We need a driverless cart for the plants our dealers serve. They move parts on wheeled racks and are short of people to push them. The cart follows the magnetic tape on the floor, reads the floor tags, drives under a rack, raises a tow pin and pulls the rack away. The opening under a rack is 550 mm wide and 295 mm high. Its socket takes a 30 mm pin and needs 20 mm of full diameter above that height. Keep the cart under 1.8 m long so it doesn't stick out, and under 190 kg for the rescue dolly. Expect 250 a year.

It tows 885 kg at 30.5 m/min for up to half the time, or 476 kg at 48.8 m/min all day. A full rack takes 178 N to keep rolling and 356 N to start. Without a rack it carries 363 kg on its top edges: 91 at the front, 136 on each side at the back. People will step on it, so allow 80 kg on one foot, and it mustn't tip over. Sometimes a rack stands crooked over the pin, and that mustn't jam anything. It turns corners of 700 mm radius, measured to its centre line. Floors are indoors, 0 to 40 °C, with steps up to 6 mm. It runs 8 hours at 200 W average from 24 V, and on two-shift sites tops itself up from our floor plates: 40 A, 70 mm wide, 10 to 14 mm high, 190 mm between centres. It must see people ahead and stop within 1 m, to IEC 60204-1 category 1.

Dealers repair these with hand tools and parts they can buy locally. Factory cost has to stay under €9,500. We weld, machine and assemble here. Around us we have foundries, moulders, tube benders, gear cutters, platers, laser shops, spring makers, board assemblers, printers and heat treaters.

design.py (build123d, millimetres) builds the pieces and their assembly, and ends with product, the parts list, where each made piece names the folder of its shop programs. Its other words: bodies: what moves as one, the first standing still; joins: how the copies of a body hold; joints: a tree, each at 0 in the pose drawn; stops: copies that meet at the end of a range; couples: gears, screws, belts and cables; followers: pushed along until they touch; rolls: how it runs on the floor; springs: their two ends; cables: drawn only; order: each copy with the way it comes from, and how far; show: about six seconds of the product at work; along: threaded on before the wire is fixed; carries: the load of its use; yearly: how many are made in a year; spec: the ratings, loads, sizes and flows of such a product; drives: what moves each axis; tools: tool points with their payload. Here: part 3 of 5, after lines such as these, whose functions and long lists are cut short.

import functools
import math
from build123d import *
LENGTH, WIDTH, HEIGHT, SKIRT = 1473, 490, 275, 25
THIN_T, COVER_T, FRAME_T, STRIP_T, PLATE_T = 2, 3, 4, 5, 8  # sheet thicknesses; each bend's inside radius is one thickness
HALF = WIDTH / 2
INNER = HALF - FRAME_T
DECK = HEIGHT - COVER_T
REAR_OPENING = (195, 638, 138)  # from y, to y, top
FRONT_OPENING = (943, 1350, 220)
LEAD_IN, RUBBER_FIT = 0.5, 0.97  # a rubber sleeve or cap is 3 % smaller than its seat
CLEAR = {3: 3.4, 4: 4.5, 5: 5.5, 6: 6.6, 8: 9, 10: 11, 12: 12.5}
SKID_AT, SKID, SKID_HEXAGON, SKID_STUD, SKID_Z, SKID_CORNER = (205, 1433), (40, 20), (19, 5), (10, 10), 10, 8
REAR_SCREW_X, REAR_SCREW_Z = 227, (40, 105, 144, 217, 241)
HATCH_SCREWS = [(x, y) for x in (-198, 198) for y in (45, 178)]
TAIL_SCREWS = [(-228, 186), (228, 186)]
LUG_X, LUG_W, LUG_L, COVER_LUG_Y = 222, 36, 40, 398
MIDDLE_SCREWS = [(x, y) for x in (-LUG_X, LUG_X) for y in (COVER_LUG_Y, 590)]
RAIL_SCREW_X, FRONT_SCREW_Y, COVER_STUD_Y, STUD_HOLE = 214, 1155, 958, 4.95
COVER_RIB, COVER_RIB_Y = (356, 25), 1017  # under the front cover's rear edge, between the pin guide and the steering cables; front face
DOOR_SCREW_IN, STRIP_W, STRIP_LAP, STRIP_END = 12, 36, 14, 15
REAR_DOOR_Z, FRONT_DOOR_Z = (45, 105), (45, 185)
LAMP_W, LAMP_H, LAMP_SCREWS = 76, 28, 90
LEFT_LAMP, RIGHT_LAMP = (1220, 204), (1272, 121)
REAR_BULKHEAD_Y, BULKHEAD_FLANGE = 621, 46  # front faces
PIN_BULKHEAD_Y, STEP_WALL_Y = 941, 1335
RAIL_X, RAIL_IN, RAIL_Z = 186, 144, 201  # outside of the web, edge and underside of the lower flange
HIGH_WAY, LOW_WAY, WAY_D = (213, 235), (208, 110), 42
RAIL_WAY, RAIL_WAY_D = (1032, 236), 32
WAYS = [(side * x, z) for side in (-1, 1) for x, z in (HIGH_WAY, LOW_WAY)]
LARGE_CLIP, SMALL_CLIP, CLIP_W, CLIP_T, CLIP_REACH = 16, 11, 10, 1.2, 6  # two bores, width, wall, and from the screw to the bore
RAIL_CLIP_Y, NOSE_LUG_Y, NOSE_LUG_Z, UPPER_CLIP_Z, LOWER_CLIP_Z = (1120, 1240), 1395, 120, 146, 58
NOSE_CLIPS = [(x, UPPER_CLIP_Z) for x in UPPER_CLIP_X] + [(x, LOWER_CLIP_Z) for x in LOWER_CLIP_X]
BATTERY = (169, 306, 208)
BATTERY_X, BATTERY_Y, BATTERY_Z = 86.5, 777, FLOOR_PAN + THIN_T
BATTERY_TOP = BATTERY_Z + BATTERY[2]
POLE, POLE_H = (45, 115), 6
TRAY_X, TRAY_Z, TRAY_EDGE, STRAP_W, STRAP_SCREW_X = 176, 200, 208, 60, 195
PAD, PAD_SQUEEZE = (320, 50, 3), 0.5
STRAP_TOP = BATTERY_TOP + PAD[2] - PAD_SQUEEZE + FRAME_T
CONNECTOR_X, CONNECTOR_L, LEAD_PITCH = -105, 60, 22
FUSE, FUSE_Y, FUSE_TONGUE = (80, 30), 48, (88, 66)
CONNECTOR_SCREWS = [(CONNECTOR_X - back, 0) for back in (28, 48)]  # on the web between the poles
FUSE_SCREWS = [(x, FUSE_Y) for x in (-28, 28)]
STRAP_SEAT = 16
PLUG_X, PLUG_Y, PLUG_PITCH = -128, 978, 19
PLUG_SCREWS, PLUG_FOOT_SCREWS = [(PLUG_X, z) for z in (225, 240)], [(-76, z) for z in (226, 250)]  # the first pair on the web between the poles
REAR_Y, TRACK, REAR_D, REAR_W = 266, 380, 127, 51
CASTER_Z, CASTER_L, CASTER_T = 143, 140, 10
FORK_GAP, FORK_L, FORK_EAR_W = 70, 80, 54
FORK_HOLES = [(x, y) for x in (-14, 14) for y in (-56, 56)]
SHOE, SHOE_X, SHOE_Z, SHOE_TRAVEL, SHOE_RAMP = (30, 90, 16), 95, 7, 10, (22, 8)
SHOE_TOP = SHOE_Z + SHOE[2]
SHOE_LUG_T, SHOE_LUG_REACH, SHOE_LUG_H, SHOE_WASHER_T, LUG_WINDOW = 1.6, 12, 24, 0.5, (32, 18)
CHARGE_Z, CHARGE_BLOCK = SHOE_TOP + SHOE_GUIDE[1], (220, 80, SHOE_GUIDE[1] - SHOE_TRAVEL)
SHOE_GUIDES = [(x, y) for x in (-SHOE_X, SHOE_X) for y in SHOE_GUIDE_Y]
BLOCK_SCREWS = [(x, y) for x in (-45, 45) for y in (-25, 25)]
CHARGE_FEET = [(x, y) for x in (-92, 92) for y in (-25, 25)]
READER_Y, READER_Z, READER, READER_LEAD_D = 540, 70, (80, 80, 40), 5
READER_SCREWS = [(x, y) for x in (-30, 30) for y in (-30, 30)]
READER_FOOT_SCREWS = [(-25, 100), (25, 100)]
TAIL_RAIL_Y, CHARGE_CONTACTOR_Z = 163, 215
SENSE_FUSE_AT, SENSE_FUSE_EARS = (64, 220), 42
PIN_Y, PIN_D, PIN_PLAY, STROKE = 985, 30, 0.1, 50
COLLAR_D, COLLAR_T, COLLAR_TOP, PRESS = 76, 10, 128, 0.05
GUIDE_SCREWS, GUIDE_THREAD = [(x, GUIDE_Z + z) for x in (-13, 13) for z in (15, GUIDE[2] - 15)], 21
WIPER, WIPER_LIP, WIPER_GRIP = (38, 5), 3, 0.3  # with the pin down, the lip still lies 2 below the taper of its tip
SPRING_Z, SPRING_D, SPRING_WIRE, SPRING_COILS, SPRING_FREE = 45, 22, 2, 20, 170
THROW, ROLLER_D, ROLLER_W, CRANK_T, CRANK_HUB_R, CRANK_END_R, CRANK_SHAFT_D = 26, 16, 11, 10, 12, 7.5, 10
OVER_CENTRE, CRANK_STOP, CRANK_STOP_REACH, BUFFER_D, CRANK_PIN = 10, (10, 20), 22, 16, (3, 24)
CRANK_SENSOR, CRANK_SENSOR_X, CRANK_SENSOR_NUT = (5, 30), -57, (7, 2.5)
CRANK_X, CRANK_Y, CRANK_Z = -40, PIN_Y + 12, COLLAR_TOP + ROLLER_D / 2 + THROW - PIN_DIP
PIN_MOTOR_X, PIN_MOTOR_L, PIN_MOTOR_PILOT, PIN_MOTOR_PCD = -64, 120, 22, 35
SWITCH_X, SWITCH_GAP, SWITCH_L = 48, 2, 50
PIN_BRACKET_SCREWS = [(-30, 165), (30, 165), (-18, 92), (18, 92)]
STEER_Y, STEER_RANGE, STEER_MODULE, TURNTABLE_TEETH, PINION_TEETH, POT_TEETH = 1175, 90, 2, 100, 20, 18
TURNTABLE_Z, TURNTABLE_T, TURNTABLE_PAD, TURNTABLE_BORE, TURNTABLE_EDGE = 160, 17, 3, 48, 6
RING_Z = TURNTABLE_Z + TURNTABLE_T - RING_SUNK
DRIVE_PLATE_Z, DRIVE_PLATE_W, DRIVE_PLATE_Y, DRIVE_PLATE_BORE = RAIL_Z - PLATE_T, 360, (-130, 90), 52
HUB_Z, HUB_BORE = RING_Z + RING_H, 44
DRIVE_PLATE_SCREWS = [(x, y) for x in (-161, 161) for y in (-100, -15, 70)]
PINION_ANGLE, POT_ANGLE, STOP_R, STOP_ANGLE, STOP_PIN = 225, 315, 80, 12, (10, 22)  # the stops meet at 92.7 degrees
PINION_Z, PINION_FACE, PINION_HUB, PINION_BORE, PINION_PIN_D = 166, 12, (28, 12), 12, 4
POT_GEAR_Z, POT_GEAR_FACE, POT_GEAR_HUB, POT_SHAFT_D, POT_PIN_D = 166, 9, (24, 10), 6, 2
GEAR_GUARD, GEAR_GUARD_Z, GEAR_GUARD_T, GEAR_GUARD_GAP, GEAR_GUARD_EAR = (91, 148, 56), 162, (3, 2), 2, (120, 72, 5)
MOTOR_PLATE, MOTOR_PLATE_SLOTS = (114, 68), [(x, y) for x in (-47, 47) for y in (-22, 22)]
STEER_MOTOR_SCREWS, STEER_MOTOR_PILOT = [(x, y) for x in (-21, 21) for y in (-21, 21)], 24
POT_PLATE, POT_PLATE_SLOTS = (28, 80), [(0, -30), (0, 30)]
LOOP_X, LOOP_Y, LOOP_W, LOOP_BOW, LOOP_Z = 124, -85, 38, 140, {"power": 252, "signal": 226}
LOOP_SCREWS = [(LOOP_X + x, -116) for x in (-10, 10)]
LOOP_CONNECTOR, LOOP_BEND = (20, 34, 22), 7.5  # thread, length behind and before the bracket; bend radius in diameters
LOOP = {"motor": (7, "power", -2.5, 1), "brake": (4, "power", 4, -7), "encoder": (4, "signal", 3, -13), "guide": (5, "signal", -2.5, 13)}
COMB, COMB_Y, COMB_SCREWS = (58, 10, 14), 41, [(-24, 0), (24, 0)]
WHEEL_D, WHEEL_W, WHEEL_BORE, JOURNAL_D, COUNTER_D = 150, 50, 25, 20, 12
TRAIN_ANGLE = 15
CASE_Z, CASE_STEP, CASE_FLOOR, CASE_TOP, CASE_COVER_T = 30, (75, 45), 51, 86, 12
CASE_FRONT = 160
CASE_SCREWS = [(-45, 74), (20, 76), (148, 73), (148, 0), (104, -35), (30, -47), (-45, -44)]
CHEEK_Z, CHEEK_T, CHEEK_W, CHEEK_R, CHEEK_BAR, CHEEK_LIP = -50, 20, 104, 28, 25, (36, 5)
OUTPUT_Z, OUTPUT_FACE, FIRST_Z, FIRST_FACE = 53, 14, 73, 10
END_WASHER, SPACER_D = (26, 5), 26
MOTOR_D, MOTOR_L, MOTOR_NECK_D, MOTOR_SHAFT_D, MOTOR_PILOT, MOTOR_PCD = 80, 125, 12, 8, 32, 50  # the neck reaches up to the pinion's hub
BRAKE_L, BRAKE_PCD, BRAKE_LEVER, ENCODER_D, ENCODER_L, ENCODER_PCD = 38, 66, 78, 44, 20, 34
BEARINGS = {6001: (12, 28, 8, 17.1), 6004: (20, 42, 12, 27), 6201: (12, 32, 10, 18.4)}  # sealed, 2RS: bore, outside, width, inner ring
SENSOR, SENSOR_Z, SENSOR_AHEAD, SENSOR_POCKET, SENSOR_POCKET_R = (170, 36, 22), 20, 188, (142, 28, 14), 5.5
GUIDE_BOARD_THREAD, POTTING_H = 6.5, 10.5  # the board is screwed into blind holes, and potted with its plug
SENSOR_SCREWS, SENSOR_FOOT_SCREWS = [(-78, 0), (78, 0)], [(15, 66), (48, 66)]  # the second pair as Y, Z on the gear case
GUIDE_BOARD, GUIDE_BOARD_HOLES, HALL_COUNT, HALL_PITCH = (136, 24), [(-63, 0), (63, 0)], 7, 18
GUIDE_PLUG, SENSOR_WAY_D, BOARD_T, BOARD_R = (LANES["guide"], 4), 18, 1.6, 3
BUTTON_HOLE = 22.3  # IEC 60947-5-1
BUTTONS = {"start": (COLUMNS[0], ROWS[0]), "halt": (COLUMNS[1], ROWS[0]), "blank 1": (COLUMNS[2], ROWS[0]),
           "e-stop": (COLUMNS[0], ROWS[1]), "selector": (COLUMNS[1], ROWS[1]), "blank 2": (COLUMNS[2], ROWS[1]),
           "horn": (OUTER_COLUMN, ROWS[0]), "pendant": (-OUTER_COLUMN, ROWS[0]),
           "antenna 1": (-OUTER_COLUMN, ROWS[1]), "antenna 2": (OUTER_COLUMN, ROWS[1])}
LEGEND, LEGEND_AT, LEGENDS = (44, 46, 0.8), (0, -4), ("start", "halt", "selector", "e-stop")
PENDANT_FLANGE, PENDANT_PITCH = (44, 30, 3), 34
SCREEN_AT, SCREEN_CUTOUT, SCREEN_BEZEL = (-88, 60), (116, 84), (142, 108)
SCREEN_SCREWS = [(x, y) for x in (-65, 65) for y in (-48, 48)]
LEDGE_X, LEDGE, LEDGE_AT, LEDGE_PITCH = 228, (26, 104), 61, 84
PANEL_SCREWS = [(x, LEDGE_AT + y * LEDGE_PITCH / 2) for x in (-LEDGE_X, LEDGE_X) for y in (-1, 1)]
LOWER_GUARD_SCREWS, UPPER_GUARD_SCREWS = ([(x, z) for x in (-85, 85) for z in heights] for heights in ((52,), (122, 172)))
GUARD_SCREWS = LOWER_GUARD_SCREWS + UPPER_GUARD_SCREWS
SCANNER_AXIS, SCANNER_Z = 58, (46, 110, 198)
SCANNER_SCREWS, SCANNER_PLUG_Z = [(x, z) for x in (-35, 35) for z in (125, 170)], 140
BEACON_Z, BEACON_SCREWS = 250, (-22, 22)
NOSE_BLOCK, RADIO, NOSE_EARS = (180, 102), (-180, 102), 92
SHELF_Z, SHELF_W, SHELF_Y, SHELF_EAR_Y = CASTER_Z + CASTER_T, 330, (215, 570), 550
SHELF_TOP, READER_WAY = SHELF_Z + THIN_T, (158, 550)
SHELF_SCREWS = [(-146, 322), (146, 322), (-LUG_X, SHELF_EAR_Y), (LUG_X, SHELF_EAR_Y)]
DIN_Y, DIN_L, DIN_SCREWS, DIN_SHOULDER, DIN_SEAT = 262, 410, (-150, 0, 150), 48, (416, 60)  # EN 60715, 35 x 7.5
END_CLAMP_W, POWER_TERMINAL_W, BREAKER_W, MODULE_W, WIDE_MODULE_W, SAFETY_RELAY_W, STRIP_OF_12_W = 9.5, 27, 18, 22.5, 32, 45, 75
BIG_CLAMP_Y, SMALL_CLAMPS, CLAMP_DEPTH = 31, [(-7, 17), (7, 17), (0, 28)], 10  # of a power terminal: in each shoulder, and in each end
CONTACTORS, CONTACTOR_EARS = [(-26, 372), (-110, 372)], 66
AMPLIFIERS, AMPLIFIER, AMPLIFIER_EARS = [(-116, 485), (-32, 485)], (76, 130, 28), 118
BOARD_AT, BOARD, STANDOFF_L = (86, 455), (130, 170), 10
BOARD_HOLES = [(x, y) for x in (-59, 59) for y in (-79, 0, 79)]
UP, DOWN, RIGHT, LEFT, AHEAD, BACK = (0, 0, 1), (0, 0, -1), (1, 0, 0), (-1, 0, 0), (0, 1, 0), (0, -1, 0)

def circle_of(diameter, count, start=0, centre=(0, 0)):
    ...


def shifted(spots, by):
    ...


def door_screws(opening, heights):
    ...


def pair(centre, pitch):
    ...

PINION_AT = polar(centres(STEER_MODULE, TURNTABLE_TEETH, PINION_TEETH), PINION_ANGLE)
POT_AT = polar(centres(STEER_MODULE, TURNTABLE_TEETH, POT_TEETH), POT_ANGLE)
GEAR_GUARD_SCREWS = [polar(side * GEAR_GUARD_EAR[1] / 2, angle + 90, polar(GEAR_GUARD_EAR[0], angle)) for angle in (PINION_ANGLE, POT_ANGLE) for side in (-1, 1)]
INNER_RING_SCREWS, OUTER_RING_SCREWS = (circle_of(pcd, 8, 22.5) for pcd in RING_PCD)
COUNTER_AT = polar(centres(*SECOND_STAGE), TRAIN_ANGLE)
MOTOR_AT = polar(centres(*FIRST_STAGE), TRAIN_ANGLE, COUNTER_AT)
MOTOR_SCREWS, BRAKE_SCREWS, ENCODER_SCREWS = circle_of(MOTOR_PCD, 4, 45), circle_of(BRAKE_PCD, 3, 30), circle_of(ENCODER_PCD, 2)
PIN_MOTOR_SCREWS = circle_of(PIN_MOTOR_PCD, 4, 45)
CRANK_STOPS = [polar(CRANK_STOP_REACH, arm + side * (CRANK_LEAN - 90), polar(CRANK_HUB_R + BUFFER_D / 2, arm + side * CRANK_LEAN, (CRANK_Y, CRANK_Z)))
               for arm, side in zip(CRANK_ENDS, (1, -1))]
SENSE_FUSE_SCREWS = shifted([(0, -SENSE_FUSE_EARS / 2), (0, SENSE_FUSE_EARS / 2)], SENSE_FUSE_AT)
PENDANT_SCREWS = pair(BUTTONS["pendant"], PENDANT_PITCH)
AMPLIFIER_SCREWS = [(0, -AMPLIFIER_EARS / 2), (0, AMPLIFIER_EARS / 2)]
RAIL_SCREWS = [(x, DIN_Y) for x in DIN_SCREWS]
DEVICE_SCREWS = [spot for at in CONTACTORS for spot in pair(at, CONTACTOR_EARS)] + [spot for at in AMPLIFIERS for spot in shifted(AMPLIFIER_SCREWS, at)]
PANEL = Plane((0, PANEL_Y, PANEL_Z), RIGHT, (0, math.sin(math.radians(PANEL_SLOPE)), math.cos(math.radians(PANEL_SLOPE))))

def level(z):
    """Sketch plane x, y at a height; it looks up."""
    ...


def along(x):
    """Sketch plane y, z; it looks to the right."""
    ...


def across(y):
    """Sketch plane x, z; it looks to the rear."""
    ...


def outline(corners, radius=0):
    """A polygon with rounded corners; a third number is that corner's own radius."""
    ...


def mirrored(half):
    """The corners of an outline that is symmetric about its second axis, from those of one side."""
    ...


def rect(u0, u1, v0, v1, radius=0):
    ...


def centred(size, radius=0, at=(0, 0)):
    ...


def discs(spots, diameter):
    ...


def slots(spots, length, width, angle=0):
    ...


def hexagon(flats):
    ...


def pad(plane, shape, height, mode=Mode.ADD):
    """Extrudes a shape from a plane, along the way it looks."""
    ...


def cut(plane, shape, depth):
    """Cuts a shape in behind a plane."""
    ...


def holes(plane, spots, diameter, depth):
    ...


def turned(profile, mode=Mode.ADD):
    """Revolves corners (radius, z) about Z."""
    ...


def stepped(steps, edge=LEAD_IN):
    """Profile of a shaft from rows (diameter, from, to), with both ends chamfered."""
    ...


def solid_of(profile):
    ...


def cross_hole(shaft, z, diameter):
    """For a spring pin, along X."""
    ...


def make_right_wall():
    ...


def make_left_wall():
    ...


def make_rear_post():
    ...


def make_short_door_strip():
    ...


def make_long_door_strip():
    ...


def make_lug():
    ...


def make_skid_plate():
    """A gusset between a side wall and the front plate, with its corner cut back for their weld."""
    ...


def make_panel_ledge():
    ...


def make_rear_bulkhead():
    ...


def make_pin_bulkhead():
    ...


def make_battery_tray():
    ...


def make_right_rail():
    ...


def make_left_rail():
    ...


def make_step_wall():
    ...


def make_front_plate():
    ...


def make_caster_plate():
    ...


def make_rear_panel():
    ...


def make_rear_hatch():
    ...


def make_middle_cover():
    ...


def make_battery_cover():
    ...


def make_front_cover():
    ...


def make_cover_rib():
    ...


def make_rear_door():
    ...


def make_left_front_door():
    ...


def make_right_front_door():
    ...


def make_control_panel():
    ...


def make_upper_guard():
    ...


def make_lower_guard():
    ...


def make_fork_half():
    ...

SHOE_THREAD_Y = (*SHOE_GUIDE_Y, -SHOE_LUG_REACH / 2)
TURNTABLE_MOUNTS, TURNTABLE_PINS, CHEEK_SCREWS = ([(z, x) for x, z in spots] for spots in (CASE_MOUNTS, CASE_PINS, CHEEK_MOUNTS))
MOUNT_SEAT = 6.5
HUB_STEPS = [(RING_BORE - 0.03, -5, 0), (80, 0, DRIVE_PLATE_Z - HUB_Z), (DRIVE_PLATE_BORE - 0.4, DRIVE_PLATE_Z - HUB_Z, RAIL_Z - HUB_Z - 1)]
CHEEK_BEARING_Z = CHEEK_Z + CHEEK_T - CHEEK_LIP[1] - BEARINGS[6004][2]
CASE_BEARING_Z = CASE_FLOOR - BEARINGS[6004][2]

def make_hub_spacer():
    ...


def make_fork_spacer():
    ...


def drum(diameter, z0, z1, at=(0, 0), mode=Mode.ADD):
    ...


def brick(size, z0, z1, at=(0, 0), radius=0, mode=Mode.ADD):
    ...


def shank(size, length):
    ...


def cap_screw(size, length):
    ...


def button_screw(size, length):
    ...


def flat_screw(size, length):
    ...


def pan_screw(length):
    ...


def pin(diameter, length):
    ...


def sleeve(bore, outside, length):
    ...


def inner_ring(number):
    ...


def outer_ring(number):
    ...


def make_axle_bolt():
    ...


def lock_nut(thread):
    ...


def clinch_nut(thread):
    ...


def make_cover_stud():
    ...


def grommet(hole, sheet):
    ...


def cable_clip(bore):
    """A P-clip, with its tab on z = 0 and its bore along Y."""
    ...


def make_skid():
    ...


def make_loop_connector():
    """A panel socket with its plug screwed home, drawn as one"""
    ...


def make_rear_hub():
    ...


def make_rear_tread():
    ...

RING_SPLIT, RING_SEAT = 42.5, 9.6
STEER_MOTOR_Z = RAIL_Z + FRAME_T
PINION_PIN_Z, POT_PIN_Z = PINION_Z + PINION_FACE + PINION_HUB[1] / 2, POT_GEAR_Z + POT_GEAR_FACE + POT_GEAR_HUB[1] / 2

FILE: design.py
def make_steering_shaft():
    end = PINION_Z + 1 - STEER_MOTOR_Z
    with BuildPart() as part:
        turned(solid_of(stepped([(PINION_BORE - 0.02, end, 35)])))
        cross_hole(PINION_BORE, PINION_PIN_Z - STEER_MOTOR_Z, PINION_PIN_D)
    return part.part


POT_Z, POT_H = RAIL_Z + THIN_T, 24


def make_potentiometer():
    with BuildPart() as part:
        turned([(3.03, -9), (5, -9), (5, 0), (11, 0), (11, POT_H, 1), (0, POT_H), (0, 10), (3.03, 10)])
        pad(across(-14), centred((10, 14), 1, (0, POT_H / 2)), -5)
    return part.part


def make_potentiometer_shaft():
    end = POT_GEAR_Z + 1 - POT_Z
    with BuildPart() as part:
        turned(solid_of(stepped([(POT_SHAFT_D - 0.02, end, 10)])))
        cross_hole(POT_SHAFT_D, POT_PIN_Z - POT_Z, POT_PIN_D)
    return part.part


def make_pin_motor():
    with BuildPart() as part:
        turned(solid_of(stepped([(40, -PIN_MOTOR_L, -52), (42, -52, 0), (PIN_MOTOR_PILOT, 0, 2)])))
        drum(CRANK_SHAFT_D + 0.06, -25, 2, mode=Mode.SUBTRACT)
        holes(level(0), PIN_MOTOR_SCREWS, 4, 9)
    return part.part


def make_pin_motor_shaft():
    end = CRANK_X - PIN_MOTOR_X - 0.5
    with BuildPart() as part:
        turned(solid_of(stepped([(CRANK_SHAFT_D - 0.02, -25, end)])))
        cross_hole(CRANK_SHAFT_D, CRANK_X - CRANK_T / 2 - PIN_MOTOR_X, CRANK_PIN[0])
    return part.part


def make_roller_stud():
    with BuildPart() as part:
        turned([*shank(6, 16), (3, 0), (6, 0), (6, 1.9), (4, 1.9), (4, ROLLER_W), (5.5, ROLLER_W), (5.5, ROLLER_W + 2), (0, ROLLER_W + 2)])
        cut(level(ROLLER_W + 2), hexagon(4), 3)
    return part.part


def make_roller():
    with BuildPart() as part:
        turned([(4.03, 2), (ROLLER_D / 2, 2), (ROLLER_D / 2, ROLLER_W + 2), (5.6, ROLLER_W + 2), (5.6, ROLLER_W - 0.1), (4.03, ROLLER_W - 0.1)])
    return part.part


def make_pin_switch():
    with BuildPart() as part:
        turned(solid_of(stepped([(12, 0, SWITCH_L - 8), (9, SWITCH_L - 8, SWITCH_L)])))
    return part.part


def make_crank_sensor():
    diameter, length = CRANK_SENSOR
    return pin(diameter, length)


def make_pin_wiper():
    (outside, height), r = WIPER, PIN_D / 2
    with BuildPart() as part:
        turned([(r + 0.3, 0), ((outside + PRESS) / 2, 0), ((outside + PRESS) / 2, height), (r + 2, height), (r + 0.6, height + WIPER_LIP),
                (r - WIPER_GRIP / 2, height + WIPER_LIP), (r + 0.3, height)])
    return part.part


def make_sensor_potting():
    """Resin, poured round the board, its screws and its lead."""
    with BuildPart() as part:
        pad(level(0), centred(SENSOR_POCKET, SENSOR_POCKET_R), POTTING_H)
        pad(level(0), centred(GUIDE_BOARD, BOARD_R), BOARD_T, Mode.SUBTRACT)
        with Locations(*((*spot, BOARD_T) for spot in GUIDE_BOARD_HOLES)):
            add(pan_screw(6), mode=Mode.SUBTRACT)
        holes(level(POTTING_H), [GUIDE_PLUG], LOOP["guide"][0], POTTING_H)
    return part.part


def make_battery():
    poles = [(POLE[0], side * POLE[1]) for side in (-1, 1)]
    with BuildPart() as part:
        brick((BATTERY[0] - 3, BATTERY[1] - 3), 0, BATTERY[2] - 22, radius=6)
        brick(BATTERY, BATTERY[2] - 22, BATTERY[2], radius=6)
        pad(level(BATTERY[2]), discs(poles, 20), POLE_H)
        holes(level(BATTERY[2] + POLE_H), poles, 8, 14)
        for side in (-1, 1):
            cut(level(BATTERY[2]), centred((80, 14), 4, (-25, side * 135)), 14)
    return part.part


def make_battery_pad():
    with BuildPart() as part:
        brick(PAD, -PAD[2], 0)
    return part.part


LUG_REACH, LUG_RISE, MINUS_LUG_TURN = 36, 7, 35


def make_cable_lug():
    with BuildPart() as part:
        pad(level(0), slots([(7, 0)], 32, 18), 3)
        pad(along(14), discs([(0, LUG_RISE)], 13), LUG_REACH - 14)
        drum(8.4, 0, 3, mode=Mode.SUBTRACT)
    return part.part


def make_pole_boot():
    with BuildPart() as part:
        pad(level(-5), rect(-13, LUG_REACH, -12, 12, 3), 21)
        cut(level(14), rect(-11, LUG_REACH - 6, -10.2, 10.2, 2), 19)
        holes(along(LUG_REACH), [(0, LUG_RISE)], 13, 6)
        cut(along(LUG_REACH), rect(-5.5, 5.5, -5, LUG_RISE), 6)
    return part.part


def make_shoe_lug():
    with BuildPart() as part:
        pad(level(0), slots([(0, SHOE_LUG_REACH / 2)], SHOE_LUG_REACH + 12, 12, 90), SHOE_LUG_T)
        drum(9, SHOE_LUG_T, SHOE_LUG_H, (0, SHOE_LUG_REACH))
        drum(6.4, 0, SHOE_LUG_T, mode=Mode.SUBTRACT)
    return part.part


CONNECTOR_H = 21


def make_harness_connector():
    screws = shifted(CONNECTOR_SCREWS, (-CONNECTOR_X, 0))
    with BuildPart() as part:
        brick((CONNECTOR_L, 47), 0, CONNECTOR_H, (-CONNECTOR_L / 2, 0), 2)
        cut(along(0), centred((38, 13), 1, (0, CONNECTOR_H / 2)), 18)
        holes(level(CONNECTOR_H), screws, CLEAR[4], CONNECTOR_H)
        holes(level(CONNECTOR_H), screws, 8, CONNECTOR_H - STRAP_SEAT)
    return part.part


def make_battery_connector():
    with BuildPart() as part:
        brick((CONNECTOR_L, 47), 0, CONNECTOR_H, (CONNECTOR_L / 2, 0), 2)
        pad(along(0), centred((38.05, 13.05), 1, (0, CONNECTOR_H / 2)), -18)
    return part.part


def make_main_fuse():
    screws = shifted(FUSE_SCREWS, (0, -FUSE_Y))
    with BuildPart() as part:
        brick(FUSE, 0, CONNECTOR_H, radius=4)
        holes(level(CONNECTOR_H), screws, CLEAR[4], CONNECTOR_H)
        holes(level(CONNECTOR_H), screws, 8, CONNECTOR_H - STRAP_SEAT)
    return part.part


PLUG_BODY = (37, 16, 218, 266)


def make_charge_plug():
    width, thick, z0, z1 = PLUG_BODY
    with BuildPart() as part:
        brick((width, thick), z0, z1, (PLUG_X, thick / 2), 2)
        for side in (-1, 1):
            cut(level(z1), centred((12, 11), 1, (PLUG_X + side * PLUG_PITCH / 2, thick / 2)), 18)
        holes(across(0), PLUG_SCREWS, CLEAR[4], thick)
    return part.part


def make_plug_cap():
    """Its lanyard is left out"""
    width, thick, _, top = PLUG_BODY
    with BuildPart() as part:
        brick((width + 4, thick + 4), top - 3.5, top + 2, (PLUG_X, thick / 2), 4)
        brick((12, 12), top, top + 2, (PLUG_X - width / 2 - 6, thick / 2), 3)
        brick((RUBBER_FIT * width, RUBBER_FIT * thick), top - 3.5, top, (PLUG_X, thick / 2), 2, Mode.SUBTRACT)
    return part.part


def make_reader():
    with BuildPart() as part:
        brick(READER, -READER[2], 0, radius=5)
        chamfer(part.faces().sort_by(Axis.Z)[0].edges(), 3)
        pad(along(READER[0] / 2), discs([(READER_WAY[1] - READER_Y, -15)], 14), 12)
        holes(level(0), READER_SCREWS, 5, 12)
    return part.part


def make_din_rail():
    with BuildPart() as part:
        pad(along(-DIN_L / 2), outline(mirrored([(13.5, 0), (13.5, 6.5), (17.5, 6.5), (17.5, 7.5), (12.5, 7.5), (12.5, 1)])), DIN_L)
        holes(level(1), [(x, 0) for x in DIN_SCREWS], CLEAR[4], 1)
    return part.part


def rail_device(width, high):
    """A housing that clips on an EN 60715 rail, with push-in terminals in its two shoulders."""
    foot = [(17.5, 7.5), (17.5, 6.5), (17, 6.5), (18, 3), (19, 3), (19, 20), (20.5, 20), (20.5, 3)]
    shoulder = [(40, 3), (40, DIN_SHOULDER), (22, DIN_SHOULDER), (22, high)] if high > DIN_SHOULDER else [(40, 3), (40, high)]
    with BuildPart() as part:
        pad(along(-width / 2), outline(mirrored(foot + shoulder)), width)
        for side in (-1, 1):
            cut(along(width / 2), rect(side * 16.5, side * 17.5, 7.5, 20), width)
    return part.part


def make_power_terminal():
    """A distribution block: each conductor has a clamp of its own."""
    with BuildPart() as part:
        add(rail_device(POWER_TERMINAL_W, DIN_SHOULDER))
        holes(level(DIN_SHOULDER), [(0, -BIG_CLAMP_Y), (0, BIG_CLAMP_Y)], 11, CLAMP_DEPTH)
        for y in (-40, 40 - CLAMP_DEPTH):
            holes(across(y), SMALL_CLAMPS, 6, CLAMP_DEPTH)
    return part.part


def make_breaker():
    with BuildPart() as part:
        add(rail_device(BREAKER_W, 70))
        brick((12, 8), 70, 78, (0, 6), 2)
    return part.part


def make_end_clamp():
    """Its screw draws a steel jaw up under the rail's flanges."""
    with BuildPart() as part:
        add(rail_device(END_CLAMP_W, 35))
        holes(level(35), [(0, 0)], 6, 12)
    return part.part


def make_charge_diode():
    return rail_device(WIDE_MODULE_W, 80)


def make_pin_relay():
    return rail_device(MODULE_W, 80)


def make_converter():
    return rail_device(WIDE_MODULE_W, 90)


def make_safety_relay():
    return rail_device(SAFETY_RELAY_W, 95)


def make_safety_module():
    """It plugs on the safety relay's bus from the side."""
    return rail_device(MODULE_W, 95)


def make_terminal_strip():
    with BuildPart() as part:
        add(rail_device(STRIP_OF_12_W, DIN_SHOULDER))
        for k in range(-5, 6):
            cut(level(DIN_SHOULDER), centred((0.6, 44), at=(6.25 * k, 0)), 3)
    return part.part


EAR_T = 4


def eared_box(size, ears):
    """A housing with a screw ear at each end."""
    with BuildPart() as part:
        brick(size, 0, size[2], radius=4)
        pad(level(0), slots([(0, 0)], ears + 12, 14), EAR_T)
        holes(level(EAR_T), pair((0, 0), ears), CLEAR[4], EAR_T)
    return part.part


CONTACTOR, NOSE_BOX, RADIO_BOX, SENSE_FUSE_BOX = (52, 44, 46), (80, 40, 34), (80, 70, 28), (30, 20, 22)


def make_contactor():
    return eared_box(CONTACTOR, CONTACTOR_EARS)


def make_sense_fuse():
    return eared_box(SENSE_FUSE_BOX, SENSE_FUSE_EARS)


def make_nose_terminals():
    return eared_box(NOSE_BOX, NOSE_EARS)


def make_radio():
    return eared_box(RADIO_BOX, NOSE_EARS)


def make_amplifier():
    with BuildPart() as part:
        brick(AMPLIFIER, 0, EAR_T, radius=3)
        brick((AMPLIFIER[0], AMPLIFIER_EARS - 14), EAR_T, AMPLIFIER[2], radius=3)
        for k in range(-3, 4):
            cut(level(AMPLIFIER[2]), centred((4, 60), at=(9 * k, 0)), 4)
        holes(level(EAR_T), AMPLIFIER_SCREWS, CLEAR[4], EAR_T)
    return part.part


# Bought devices at the nose and on the doors

def make_scanner():
    z0, z1, z2 = SCANNER_Z
    with BuildPart() as part:
        pad(level(z1), outline(mirrored([(51, 0, 3), (51, 78, 10), (28, 106, 10)])), z2 - z1)
        chamfer(part.faces().sort_by(Axis.Z)[-1].edges(), 2.5)
        pad(level(z0), rect(-30, 30, 0, 14, 3), z1 - z0)
        pad(level(z0), rect(-30, 30, 0, SCANNER_AXIS, 3), 12)
        drum(78, z0, z0 + 12, (0, SCANNER_AXIS))
        cut(level(z2), centred((52, 26), 3, (0, 82)), 1.5)
        cut(level(z2), centred((60, 34), 3, (0, 28)), 3)
        pad(across(0), discs([(0, SCANNER_PLUG_Z)], 18), 16)
        holes(across(0), SCANNER_SCREWS, 5, 11)
    return part.part


def make_scanner_window():
    with BuildPart() as part:
        turned(solid_of([(34, SCANNER_Z[0] + 12), (43, SCANNER_Z[1])]))
    return part.part


def make_touch_screen():
    with BuildPart() as part:
        brick(SCREEN_BEZEL, 0, 3, radius=4)
        brick((116, 92), 3, 8, radius=4)
        brick((SCREEN_CUTOUT[0] - 1, SCREEN_CUTOUT[1] - 1), -34, 0, radius=3)
        brick((72, 55), 5, 8, mode=Mode.SUBTRACT)
        holes(level(3), SCREEN_SCREWS, CLEAR[3], 3)
    return part.part


def make_screen_glass():
    with BuildPart() as part:
        brick((72, 55), 5, 7)
    return part.part


TAIL_L = 42


def panel_device(head):
    """A device for a 22.3 hole: threaded barrel, contacts, and the head's profile from the barrel outward."""
    with BuildPart() as part:
        turned([(0, -TAIL_L), (9.5, -TAIL_L), (9.5, -14), (11, -14), (11, 0), *head])
    return part.part


def make_push_button():
    return panel_device([(15, 0), (15, 9, 1), (12.5, 9), (12.5, 14, 2), (0, 14)])


def make_emergency_stop():
    return panel_device([(15, 0), (15, 12), (11, 12), (11, 20), (20, 20), (20, 33, 6), (0, 34)])


def make_selector():
    with BuildPart() as part:
        add(panel_device([(15, 0), (15, 9, 1), (0, 9)]))
        brick((8, 28), 9, 25, radius=3)
    return part.part


def make_horn():
    with BuildPart() as part:
        add(panel_device([(20, 0), (20, 14, 3), (0, 14)]))
        holes(level(14), circle_of(20, 6) + [(0, 0)], 4, 3)
    return part.part


def make_pendant_socket():
    with BuildPart() as part:
        add(panel_device([(13, 0), (13, 10), (0, 10)]))
        brick(PENDANT_FLANGE, 0, PENDANT_FLANGE[2], radius=4)
        holes(level(10), [(0, 0)], 20, 8)
        brick((3, 4), 2, 10, (0, 9))
        holes(level(PENDANT_FLANGE[2]), pair((0, 0), PENDANT_PITCH), CLEAR[3], PENDANT_FLANGE[2])
    return part.part


def make_legend_plate():
    with BuildPart() as part:
        brick(LEGEND, -LEGEND[2], 0, LEGEND_AT, 2)
        holes(level(0), [(0, 0)], BUTTON_HOLE, LEGEND[2])
    return part.part


def make_antenna():
    return panel_device([(18, 0), (18, 4), (17, 4), (16, 48, 3), (0, 48)])


def make_blanking_plug():
    with BuildPart() as part:
        turned([(0, -12), (11, -12), (11, 0), (15, 0), (15, 3, 2), (0, 3)])
    return part.part


def half_round(width, depth):
    with BuildSketch() as sketch:
        with BuildLine():
            ThreePointArc((-width / 2, 0), (0, depth), (width / 2, 0))
            Line((width / 2, 0), (-width / 2, 0))
        make_face()
    return sketch.sketch


def make_warning_light():
    with BuildPart() as part:
        pad(level(-14), half_round(76, 36), 26)
        pad(across(0), discs([(0, 0)], 9), 8)
        holes(across(0), [(x, 0) for x in BEACON_SCREWS], 4, 9)
    return part.part


def make_warning_light_cap():
    with BuildPart() as part:
        pad(level(12), half_round(80, 38), 7)
        fillet(part.faces().sort_by(Axis.Z)[-1].edges().filter_by(GeomType.CIRCLE), 3)
    return part.part


LAMP_BASE = (104, 28, 10)


def make_side_lamp():
    with BuildPart() as part:
        brick(LAMP_BASE, -LAMP_BASE[2], 0, radius=3)
        brick((LAMP_W, LAMP_H), 0, 2, radius=2)
        pad(level(2), discs(pair((0, 0), 36), 22), 2)
        holes(level(0), pair((0, 0), LAMP_SCREWS), CLEAR[4], LAMP_BASE[2])
    return part.part


# Places of the copies

def facing(point, way, x=None):
    """A place whose Z looks the given way."""
    return Plane(origin=point, x_dir=x, z_dir=way).location


def on(plane, spots, height=0, turn=(0, 0, 0)):
    base = plane.location if isinstance(plane, Plane) else plane
    return [base * Pos(u, v, height) * Rot(*turn) for u, v in spots]


def both(place):
    return [place(side) for side in (-1, 1)]


FLIP = (180, 0, 0)
HERE = Location((0, 0, 0))
STEER = Pos(0, STEER_Y, 0)
DRIVE = facing((0, STEER_Y, WHEEL_D / 2), RIGHT, AHEAD)
AXLE = DRIVE * Rot(0, 0, TRAIN_ANGLE)
COUNTER = DRIVE * Pos(*COUNTER_AT) * Rot(0, 0, TRAIN_ANGLE)

MOTOR = DRIVE * Pos(*MOTOR_AT, CASE_STEP[1])
ROTOR = MOTOR * Rot(0, 0, TRAIN_ANGLE)
BRAKE, ENCODER = MOTOR * Pos(0, 0, -MOTOR_L), MOTOR * Pos(0, 0, -MOTOR_L - BRAKE_L)
PINION = STEER * Pos(*PINION_AT) * Rot(0, 0, PINION_ANGLE - 180)
POT = STEER * Pos(*POT_AT) * Rot(0, 0, POT_ANGLE - 180)
STEER_MOTOR = STEER * Pos(*PINION_AT, STEER_MOTOR_Z)
PIN_MOTOR = facing((PIN_MOTOR_X, CRANK_Y, CRANK_Z), RIGHT, UP)
CRANK = facing((CRANK_X - CRANK_T, CRANK_Y, CRANK_Z), RIGHT, DOWN) * Rot(0, 0, OVER_CENTRE)
CRANK_PIN_PLACE = CRANK * Rot(0, 0, 90)
ROLLER = CRANK * Pos(THROW, 0, CRANK_T)
CASTERS = both(lambda s: facing((s * TRACK / 2, REAR_Y, REAR_D / 2), (s, 0, 0), AHEAD))
BATTERIES = both(lambda s: Pos(s * BATTERY_X, BATTERY_Y, BATTERY_Z) * Rot(0, 0, 90 + 90 * s))
POLE_X, POLE_Z = BATTERY_X - POLE[0], BATTERY_TOP + POLE_H
CABLE_LUGS = [Pos(x * POLE_X, BATTERY_Y + y * POLE[1], POLE_Z) * Rot(0, 0, turn) for x, y, turn in ((-1, -1, MINUS_LUG_TURN), (1, -1, 0), (-1, 1, 180), (1, 1, 0))]
STRAP = Pos(0, BATTERY_Y, STRAP_TOP)
STRAP_SCREWS = pair((0, BATTERY_Y), 2 * STRAP_SCREW_X)
SENSOR_PLACE = STEER * Pos(0, SENSOR_AHEAD, SENSOR_Z)
GUIDE_BOARD_PLACE = SENSOR_PLACE * Pos(0, 0, SENSOR[2] - SENSOR_POCKET[2])
BOARD_PLACE = Pos(*BOARD_AT, SHELF_Z + STANDOFF_L)
LAMPS = [facing((s * INNER, *at), (s, 0, 0), AHEAD) for s, at in ((-1, LEFT_LAMP), (1, RIGHT_LAMP))]
NOSE_BOXES = [facing((x, LENGTH - FRAME_T, z), BACK, RIGHT) for x, z in (NOSE_BLOCK, RADIO)]
CHARGE_CONTACTOR = facing((0, TAIL_RAIL_Y, CHARGE_CONTACTOR_Z), BACK, RIGHT)
SENSE_FUSE = facing((SENSE_FUSE_AT[0], TAIL_RAIL_Y, SENSE_FUSE_AT[1]), BACK, UP)
DEVICE = {name: PANEL.location * Pos(*at, LEGEND[2] * (name in LEGENDS)) for name, at in BUTTONS.items()}
RING_NUTS = [at for name, at in BUTTONS.items() if name != "pendant"]
SKIDS = both(lambda s: Pos(s * SKID_AT[0], SKID_AT[1], SKID_Z + SKID[1]) * Rot(0, 0, 45 - 45 * s))
LUGS = [Pos(s * LUG_X, y, z) * Rot(0, 0, 90 - 90 * s) for s in (-1, 1) for y, z in ((COVER_LUG_Y, DECK), (SHELF_EAR_Y, SHELF_Z))] + [Pos(LUG_X, NOSE_LUG_Y, NOSE_LUG_Z)]
LARGE_CLIPS = [facing(at, DOWN, LEFT) for at in (*((RAIL_SCREW_X, y, DECK - FRAME_T) for y in RAIL_CLIP_Y), (LUG_X, NOSE_LUG_Y, NOSE_LUG_Z - PLATE_T))]
SMALL_CLIPS = [facing((x, LENGTH - FRAME_T, z), BACK, UP) for x, z in NOSE_CLIPS]
SCREEN = PANEL.location * Pos(*SCREEN_AT)
SWITCH_FACE = COLLAR_D / 2 + SWITCH_GAP
DOORS = ((REAR_OPENING, REAR_DOOR_Z), (FRONT_OPENING, FRONT_DOOR_Z))


def strips(opening, heights):
    ends = ((opening[0] + DOOR_SCREW_IN, AHEAD), (opening[1] - DOOR_SCREW_IN, BACK))
    return [facing((s * INNER, y, sum(heights) / 2), (-s, 0, 0), way) for s in (-1, 1) for y, way in ends]


def on_rail(xs):
    return [Pos(x, DIN_Y, SHELF_TOP) for x in xs]


def crosswise(length, z):
    """The place of a pin that goes through a shaft along X."""
    return facing((-length / 2, 0, z), RIGHT)


def keyed(shaft, key, z):
    return Pos(shaft / 2 - key[3], 0, z)


AXLE_CAPS = [AXLE * Pos(0, 0, CHEEK_BEARING_Z) * Rot(*FLIP), AXLE * Pos(0, 0, OUTPUT_Z + OUTPUT_FACE)]
AXLE_BEARINGS = [AXLE * Pos(0, 0, z) for z in (CASE_BEARING_Z, CHEEK_BEARING_Z)]
COUNTER_BEARINGS = [COUNTER * Pos(0, 0, z) for z in (CASE_FLOOR - BEARINGS[6001][2], CASE_TOP)]
REAR_BEARINGS = [at * Pos(0, 0, z) for at in CASTERS for z in (-REAR_W / 2, REAR_W / 2 - BEARINGS[6201][2])]
SCREW_SHAPES = {"ISO4762": cap_screw, "ISO7380": button_screw, "ISO10642": flat_screw, "ISO7045": lambda size, length: pan_screw(length)}

SHOES = both(lambda s: facing((s * SHOE_X, REAR_Y, SHOE_TOP), RIGHT, AHEAD))
SHOE_LUGS = on(level(SHOE_TOP), pair((0, REAR_Y + SHOE_THREAD_Y[-1]), 2 * SHOE_X))
SHOE_GUIDE_AT = shifted(SHOE_GUIDES, (0, REAR_Y))
LOOP_CONNECTORS = [facing((LOOP_X, STEER_Y + LOOP_Y, z), AHEAD, UP) for z in LOOP_Z.values()]
COMB_PLACE = STEER * Pos(0, COMB_Y, TURNTABLE_Z)

# name: standard, size, length, places
SCREWS = {
    "Rear panel screw, thread lock": ("ISO7380", 8, 12, on(across(0), [(s * REAR_SCREW_X, z) for s in (-1, 1) for z in REAR_SCREW_Z])),
    "Hatch screw, thread lock": ("ISO7380", 5, 10, on(level(HEIGHT), HATCH_SCREWS)),
    "Tail rail screw, thread lock": ("ISO7380", 5, 10, on(level(DECK), TAIL_SCREWS)),
    "Cover screw, thread lock": ("ISO10642", 4, 10, on(level(HEIGHT), MIDDLE_SCREWS + pair((0, FRONT_SCREW_Y), 2 * RAIL_SCREW_X))),
    "Door screw, thread lock": ("ISO7380", 5, 8, [facing((s * (INNER + THIN_T), *at), (s, 0, 0)) for s in (-1, 1) for door in DOORS for at in door_screws(*door)]),
    "Lamp screw": ("ISO7380", 4, 20, [at for lamp in LAMPS for at in on(lamp, pair((0, 0), LAMP_SCREWS), THIN_T)]),
    "Panel screw, thread lock": ("ISO7380", 5, 12, on(PANEL, PANEL_SCREWS)),
    "Screen screw": ("ISO7380", 3, 6, on(SCREEN, SCREEN_SCREWS, 3)),
    "Pendant screw": ("ISO7380", 3, 6, on(PANEL, PENDANT_SCREWS, PENDANT_FLANGE[2])),
    "Clip screw, thread lock": ("ISO7380", 4, 6, [at * Pos(0, 0, 2 * CLIP_T) for at in LARGE_CLIPS + SMALL_CLIPS]),
    "Upper guard screw, thread lock": ("ISO7380", 5, 10, on(across(LENGTH + COVER_T), UPPER_GUARD_SCREWS, 0, FLIP)),
    "Lower guard screw, thread lock": ("ISO7380", 5, 12, on(across(LENGTH + STRIP_T), LOWER_GUARD_SCREWS, 0, FLIP)),
    "Scanner screw, thread lock": ("ISO7380", 5, 12, on(across(LENGTH - FRAME_T), SCANNER_SCREWS)),
    "Light screw": ("ISO7380", 4, 10, on(across(STEP_WALL_Y - FRAME_T), [(x, BEACON_Z) for x in BEACON_SCREWS])),
    "Nose box screw": ("ISO7380", 4, 8, [at for box in NOSE_BOXES for at in on(box, pair((0, 0), NOSE_EARS), EAR_T)]),
    "Fork screw, thread lock": ("ISO4762", 10, 14, [at for wheel in pair((0, REAR_Y), TRACK) for at in on(level(CASTER_Z - FRAME_T), shifted(FORK_HOLES, wheel), 0, FLIP)]),
    "Charge bracket screw, thread lock": ("ISO4762", 5, 10, on(level(CASTER_Z - COVER_T), shifted(CHARGE_FEET, (0, REAR_Y)), 0, FLIP)),
    "Charge block screw, thread lock": ("ISO4762", 5, 50, on(level(CHARGE_Z - CHARGE_BLOCK[2]), shifted(BLOCK_SCREWS, (0, REAR_Y)), 0, FLIP)),
    "Shoe screw": ("ISO4762", 6, 12, [at * Pos(0, 0, SHOE_LUG_T + SHOE_WASHER_T) for at in SHOE_LUGS]),
    "Charge contactor screw": ("ISO7380", 4, 10, on(CHARGE_CONTACTOR, pair((0, 0), CONTACTOR_EARS), EAR_T)),
    "Sense fuse screw": ("ISO7380", 4, 10, on(across(TAIL_RAIL_Y - EAR_T), SENSE_FUSE_SCREWS)),
    "Reader screw": ("ISO7380", 5, 12, on(level(READER_Z + COVER_T), shifted(READER_SCREWS, (0, READER_Y)))),
    "Reader bracket screw, thread lock": ("ISO7380", 4, 8, on(across(REAR_BULKHEAD_Y - FRAME_T - COVER_T), READER_FOOT_SCREWS)),
    "Guide screw, thread lock": ("ISO10642", 8, 25, on(across(PIN_BULKHEAD_Y - PLATE_T), GUIDE_SCREWS)),
    "Pin bracket screw, thread lock": ("ISO7380", 6, 10, on(across(PIN_BULKHEAD_Y + COVER_T), PIN_BRACKET_SCREWS, 0, FLIP)),
    "Rod screw, thread lock": ("ISO4762", 6, 12, on(level(SPRING_Z - COVER_T), [(0, PIN_Y)], 0, FLIP)),
    "Pin motor screw, thread lock": ("ISO7380", 4, 10, on(PIN_MOTOR, PIN_MOTOR_SCREWS, COVER_T)),
    "Crank stop screw, thread lock": ("ISO4762", 6, 16, on(along(PIN_MOTOR_X), CRANK_STOPS, 0, FLIP)),
    "Plug bracket screw, thread lock": ("ISO4762", 5, 10, on(across(PIN_BULKHEAD_Y + FRAME_T), PLUG_FOOT_SCREWS, 0, FLIP)),
    "Plug screw": ("ISO4762", 4, 20, on(across(PLUG_Y + PLUG_BODY[1]), PLUG_SCREWS, 0, FLIP)),
    "Drive plate screw, thread lock": ("ISO7380", 8, 12, on(STEER, DRIVE_PLATE_SCREWS, RAIL_Z + FRAME_T)),
    "Inner ring screw, thread lock": ("ISO4762", 5, 20, on(STEER, INNER_RING_SCREWS, RAIL_Z)),
    "Outer ring screw, thread lock": ("ISO4762", 5, 20, on(STEER, OUTER_RING_SCREWS, RING_Z + RING_SEAT)),
    "Turntable screw, thread lock": ("ISO4762", 8, 25, on(STEER, TURNTABLE_MOUNTS, TURNTABLE_Z + MOUNT_SEAT)),
    "Cheek screw, thread lock": ("ISO4762", 8, 35, on(STEER, CHEEK_SCREWS, TURNTABLE_Z - CHEEK_BAR, FLIP)),
    "Comb screw, thread lock": ("ISO7380", 4, 20, on(COMB_PLACE, COMB_SCREWS, -COMB[2], FLIP)),
    "Stop screw, thread lock": ("ISO4762", 10, 14, on(STEER, [(0, -STOP_R)], TURNTABLE_Z + TURNTABLE_T)),
    "Gear guard screw, thread lock": ("ISO7380", 5, 12, on(STEER, GEAR_GUARD_SCREWS, DRIVE_PLATE_Z - GEAR_GUARD_EAR[2], FLIP)),
    "Steering motor screw, thread lock": ("ISO10642", 5, 12, on(STEER_MOTOR, STEER_MOTOR_SCREWS, -FRAME_T, FLIP)),
    "Motor plate screw, thread lock": ("ISO7380", 5, 12, on(STEER_MOTOR, MOTOR_PLATE_SLOTS)),
    "Potentiometer plate screw, thread lock": ("ISO4762", 5, 10, on(STEER, shifted(POT_PLATE_SLOTS, POT_AT), POT_Z)),
    "Loop bracket screw, thread lock": ("ISO7380", 5, 10, on(STEER, LOOP_SCREWS, RAIL_Z + COVER_T)),
    "Case screw, thread lock": ("ISO4762", 5, 25, on(DRIVE, CASE_SCREWS, CASE_TOP + CASE_COVER_T)),
    "Drive motor screw, thread lock": ("ISO7380", 5, 12, on(MOTOR, MOTOR_SCREWS, CASE_FLOOR - CASE_STEP[1])),
    "Brake screw, thread lock": ("ISO4762", 4, 45, on(BRAKE, BRAKE_SCREWS, -BRAKE_L, FLIP)),
    "Encoder screw, thread lock": ("ISO4762", 3, 25, on(ENCODER, ENCODER_SCREWS, -ENCODER_L, FLIP)),
    "Axle screw, thread lock": ("ISO10642", 6, 16, [at * Pos(0, 0, END_WASHER[1]) for at in AXLE_CAPS]),
    "Sensor bracket screw, thread lock": ("ISO7380", 5, 12, [facing((z, STEER_Y + CASE_FRONT + COVER_T, WHEEL_D / 2 + y), AHEAD) for y, z in SENSOR_FOOT_SCREWS]),
    "Sensor screw": ("ISO4762", 5, 20, on(SENSOR_PLACE, SENSOR_SCREWS, SENSOR[2] + COVER_T)),
    "Guide board screw": ("ISO7045", 3, 6, on(GUIDE_BOARD_PLACE, GUIDE_BOARD_HOLES, BOARD_T)),
    "Control board screw": ("ISO7045", 3, 8, on(BOARD_PLACE, BOARD_HOLES, BOARD_T)),
    "Electrical plate screw, thread lock": ("ISO7380", 4, 10, on(level(SHELF_TOP), SHELF_SCREWS)),
    "DIN rail screw, thread lock": ("ISO7380", 4, 6, on(level(SHELF_TOP + 1), RAIL_SCREWS)),
    "Device screw": ("ISO7380", 4, 8, on(level(SHELF_TOP + EAR_T), DEVICE_SCREWS)),
    "Connector screw": ("ISO4762", 4, 20, on(STRAP, CONNECTOR_SCREWS + FUSE_SCREWS, STRAP_SEAT)),
    "Pole screw": ("ISO7380", 8, 12, [at * Pos(0, 0, 3) for at in CABLE_LUGS]),
}

# name: thread, places
CLINCH_NUTS = {
    "Tray nut": (6, on(level(TRAY_Z - THIN_T), STRAP_SCREWS, 0, FLIP)),
    "Hatch nut": (5, on(level(DECK - FRAME_T), HATCH_SCREWS, 0, FLIP)),
    "Tail rail nut": (5, on(level(DECK - FRAME_T - COVER_T), TAIL_SCREWS, 0, FLIP)),
    "Contactor nut": (4, on(CHARGE_CONTACTOR, pair((0, 0), CONTACTOR_EARS), -COVER_T, FLIP)),
    "Sense fuse nut": (4, on(across(TAIL_RAIL_Y), SENSE_FUSE_SCREWS, -COVER_T, FLIP)),
    "Guard nut": (5, on(across(LENGTH - FRAME_T), GUARD_SCREWS)),
    "Charge block nut": (5, on(level(CHARGE_Z + COVER_T), shifted(BLOCK_SCREWS, (0, REAR_Y)))),
    "Device nut": (4, on(level(SHELF_Z), RAIL_SCREWS + DEVICE_SCREWS, 0, FLIP)),
}


def clinch_nuts(name):
    thread, places = CLINCH_NUTS[name]
    return placed(places, clinch_nut(thread))


def screws(name):
    standard, size, length, places = SCREWS[name]
    return [at * SCREW_SHAPES[standard](size, length) for at in places]


def placed(places, piece):
    return [at * piece for at in places]


if __name__ == "__main__":
    assembly = Compound(children=[
        Pos(-HALF, 0, 0) * make_left_wall(),  # Left wall-1
        Pos(HALF, 0, 0) * make_right_wall(),  # Right wall-1
        *placed(both(lambda s: Pos(s * REAR_SCREW_X, FRAME_T, 0)), make_rear_post()),  # Rear post
        *placed(strips(*DOORS[0]), make_short_door_strip()),  # Short door strip
        *placed(strips(*DOORS[1]), make_long_door_strip()),  # Long door strip
        *placed(LUGS, make_lug()),  # Lug
        *placed(SKIDS, make_skid_plate()),  # Skid plate
        *placed(SKIDS, make_skid()),  # Skid, thread lock
        *placed(LARGE_CLIPS, cable_clip(LARGE_CLIP)),  # Large cable clip
        *placed(SMALL_CLIPS, cable_clip(SMALL_CLIP)),  # Small cable clip
        *placed(on(PANEL, pair((0, LEDGE_AT), 2 * LEDGE_X), -COVER_T), make_panel_ledge()),  # Panel ledge
        Pos(0, REAR_BULKHEAD_Y, 0) * make_rear_bulkhead(),  # Rear bulkhead-1
        Pos(0, PIN_BULKHEAD_Y, 0) * make_pin_bulkhead(),  # Pin bulkhead-1
        Pos(0, BATTERY_Y, 0) * make_battery_tray(),  # Battery tray-1
        *clinch_nuts("Tray nut"),  # Tray nut
        *clinch_nuts("Hatch nut"),  # Hatch nut
        *clinch_nuts("Tail rail nut"),  # Tail rail nut
        *clinch_nuts("Contactor nut"),  # Contactor nut
        *clinch_nuts("Sense fuse nut"),  # Sense fuse nut
        *clinch_nuts("Guard nut"),  # Guard nut
        *clinch_nuts("Charge block nut"),  # Charge block nut
        *clinch_nuts("Device nut"),  # Device nut
        Pos(0, PIN_BULKHEAD_Y, 0) * make_left_rail(),  # Left rail-1
        Pos(0, PIN_BULKHEAD_Y, 0) * make_right_rail(),  # Right rail-1
        Pos(0, STEP_WALL_Y, 0) * make_step_wall(),  # Step wall-1
        Pos(0, LENGTH, 0) * make_front_plate(),  # Front plate-1
        Pos(0, REAR_Y, CASTER_Z) * make_caster_plate(),  # Caster plate-1
        HERE * make_rear_panel(),  # Rear panel-1
        Pos(0, 0, DECK) * make_rear_hatch(),  # Rear hatch-1
        Pos(0, 0, DECK) * make_middle_cover(),  # Middle cover-1
        Pos(0, 0, DECK) * make_battery_cover(),  # Battery cover-1
        *placed(on(level(HEIGHT), pair((0, COVER_STUD_Y), 2 * RAIL_SCREW_X), 0, FLIP), make_cover_stud()),  # Cover stud
        Pos(0, 0, DECK) * make_front_cover(),  # Front cover-1
        Pos(0, COVER_RIB_Y, DECK) * make_cover_rib(),  # Cover rib-1
        *placed([Pos(-INNER - THIN_T, 0, 0), Pos(INNER, 0, 0)], make_rear_door()),  # Rear door
        Pos(-INNER - THIN_T, 0, 0) * make_left_front_door(),  # Left front door-1
        Pos(INNER, 0, 0) * make_right_front_door(),  # Right front door-1
        LAMPS[0] * make_side_lamp(),  # Left side lamp-1
        LAMPS[1] * make_side_lamp(),  # Right side lamp-1
        *placed([at for lamp in LAMPS for at in on(lamp, pair((0, 0), LAMP_SCREWS), -LAMP_BASE[2], FLIP)], lock_nut(4)),  # Lamp nut
        HERE * make_control_panel(),  # Control panel-1
        SCREEN * make_touch_screen(),  # Touch screen-1
        SCREEN * make_screen_glass(),  # Screen glass-1
        DEVICE["start"] * make_push_button(),  # Start button-1
        DEVICE["halt"] * make_push_button(),  # Halt button-1
        DEVICE["e-stop"] * make_emergency_stop(),  # Emergency stop button-1
        DEVICE["selector"] * make_selector(),  # Selector switch-1
        DEVICE["horn"] * make_horn(),  # Horn-1
        DEVICE["pendant"] * make_pendant_socket(),  # Pendant socket-1
        *placed([DEVICE["antenna 1"], DEVICE["antenna 2"]], make_antenna()),  # Antenna
        *placed([DEVICE["blank 1"], DEVICE["blank 2"]], make_blanking_plug()),  # Blanking plug
        *placed([DEVICE[name] for name in LEGENDS if name != "e-stop"], make_legend_plate()),  # Legend plate
        DEVICE["e-stop"] * make_legend_plate(),  # Emergency stop plate-1
        *placed(on(PANEL, RING_NUTS, -COVER_T, FLIP), sleeve(22, 29, 6)),  # Panel nut
        Pos(0, STEP_WALL_Y, BEACON_Z) * make_warning_light(),  # Warning light-1
        Pos(0, STEP_WALL_Y, BEACON_Z) * make_warning_light_cap(),  # Warning light cap-1
        Pos(0, LENGTH, 0) * make_upper_guard(),  # Upper guard-1
        Pos(0, LENGTH, 0) * make_lower_guard(),  # Lower guard-1
        Pos(0, LENGTH, 0) * make_scanner(),  # Laser scanner-1
        Pos(0, LENGTH + SCANNER_AXIS, 0) * make_scanner_window(),  # Scanner window-1
        NOSE_BOXES[0] * make_nose_terminals(),  # Nose terminals-1
        NOSE_BOXES[1] * make_radio(),  # Radio module-1
        *placed(on(across(REAR_BULKHEAD_Y - FRAME_T), WAYS), grommet(WAY_D, FRAME_T)),  # Rear grommet
        *placed(on(across(PIN_BULKHEAD_Y - PLATE_T), WAYS), grommet(WAY_D, PLATE_T)),  # Front grommet
        *placed(both(lambda s: facing((s * RAIL_X, *RAIL_WAY), (s, 0, 0))), grommet(RAIL_WAY_D, FRAME_T)),  # Small grommet
        *placed(LOOP_CONNECTORS, make_loop_connector()),  # Loop connector
        *placed([at * Pos(0, 0, -COVER_T) * Rot(*FLIP) for at in LOOP_CONNECTORS], sleeve(LOOP_CONNECTOR[0], 24, 4)),  # Loop connector nut
        STEER * Pos(0, 0, HUB_Z + HUB_STEPS[-1][2]) * grommet(HUB_BORE, HUB_STEPS[-1][2] - HUB_STEPS[0][1]),  # Hub liner-1
        *placed([Pos(at.position) * Rot(0, 0, turn) for at in CASTERS for turn in (0, 180)], make_fork_half()),  # Fork half
        *placed(CASTERS, make_rear_hub()),  # Rear wheel hub
        *placed(CASTERS, make_rear_tread()),  # Rear tyre
        *placed(REAR_BEARINGS, inner_ring(6201)),  # Rear bearing inner ring
        *placed(REAR_BEARINGS, outer_ring(6201)),  # Rear bearing outer ring
        *placed([at * Pos(0, 0, BEARINGS[6201][2] - REAR_W / 2) for at in CASTERS], make_hub_spacer()),  # Hub spacer
        *placed([at * Pos(0, 0, z) for at in CASTERS for z in (-FORK_GAP / 2, REAR_W / 2)], make_fork_spacer()),  # Fork spacer
        *placed([at * Pos(0, 0, FORK_GAP / 2 + FRAME_T) for at in CASTERS], make_axle_bolt()),  # Axle bolt
        *placed([at * Pos(0, 0, -FORK_GAP / 2 - FRAME_T) * Rot(*FLIP) for at in CASTERS], lock_nut(12)),  # Axle nut
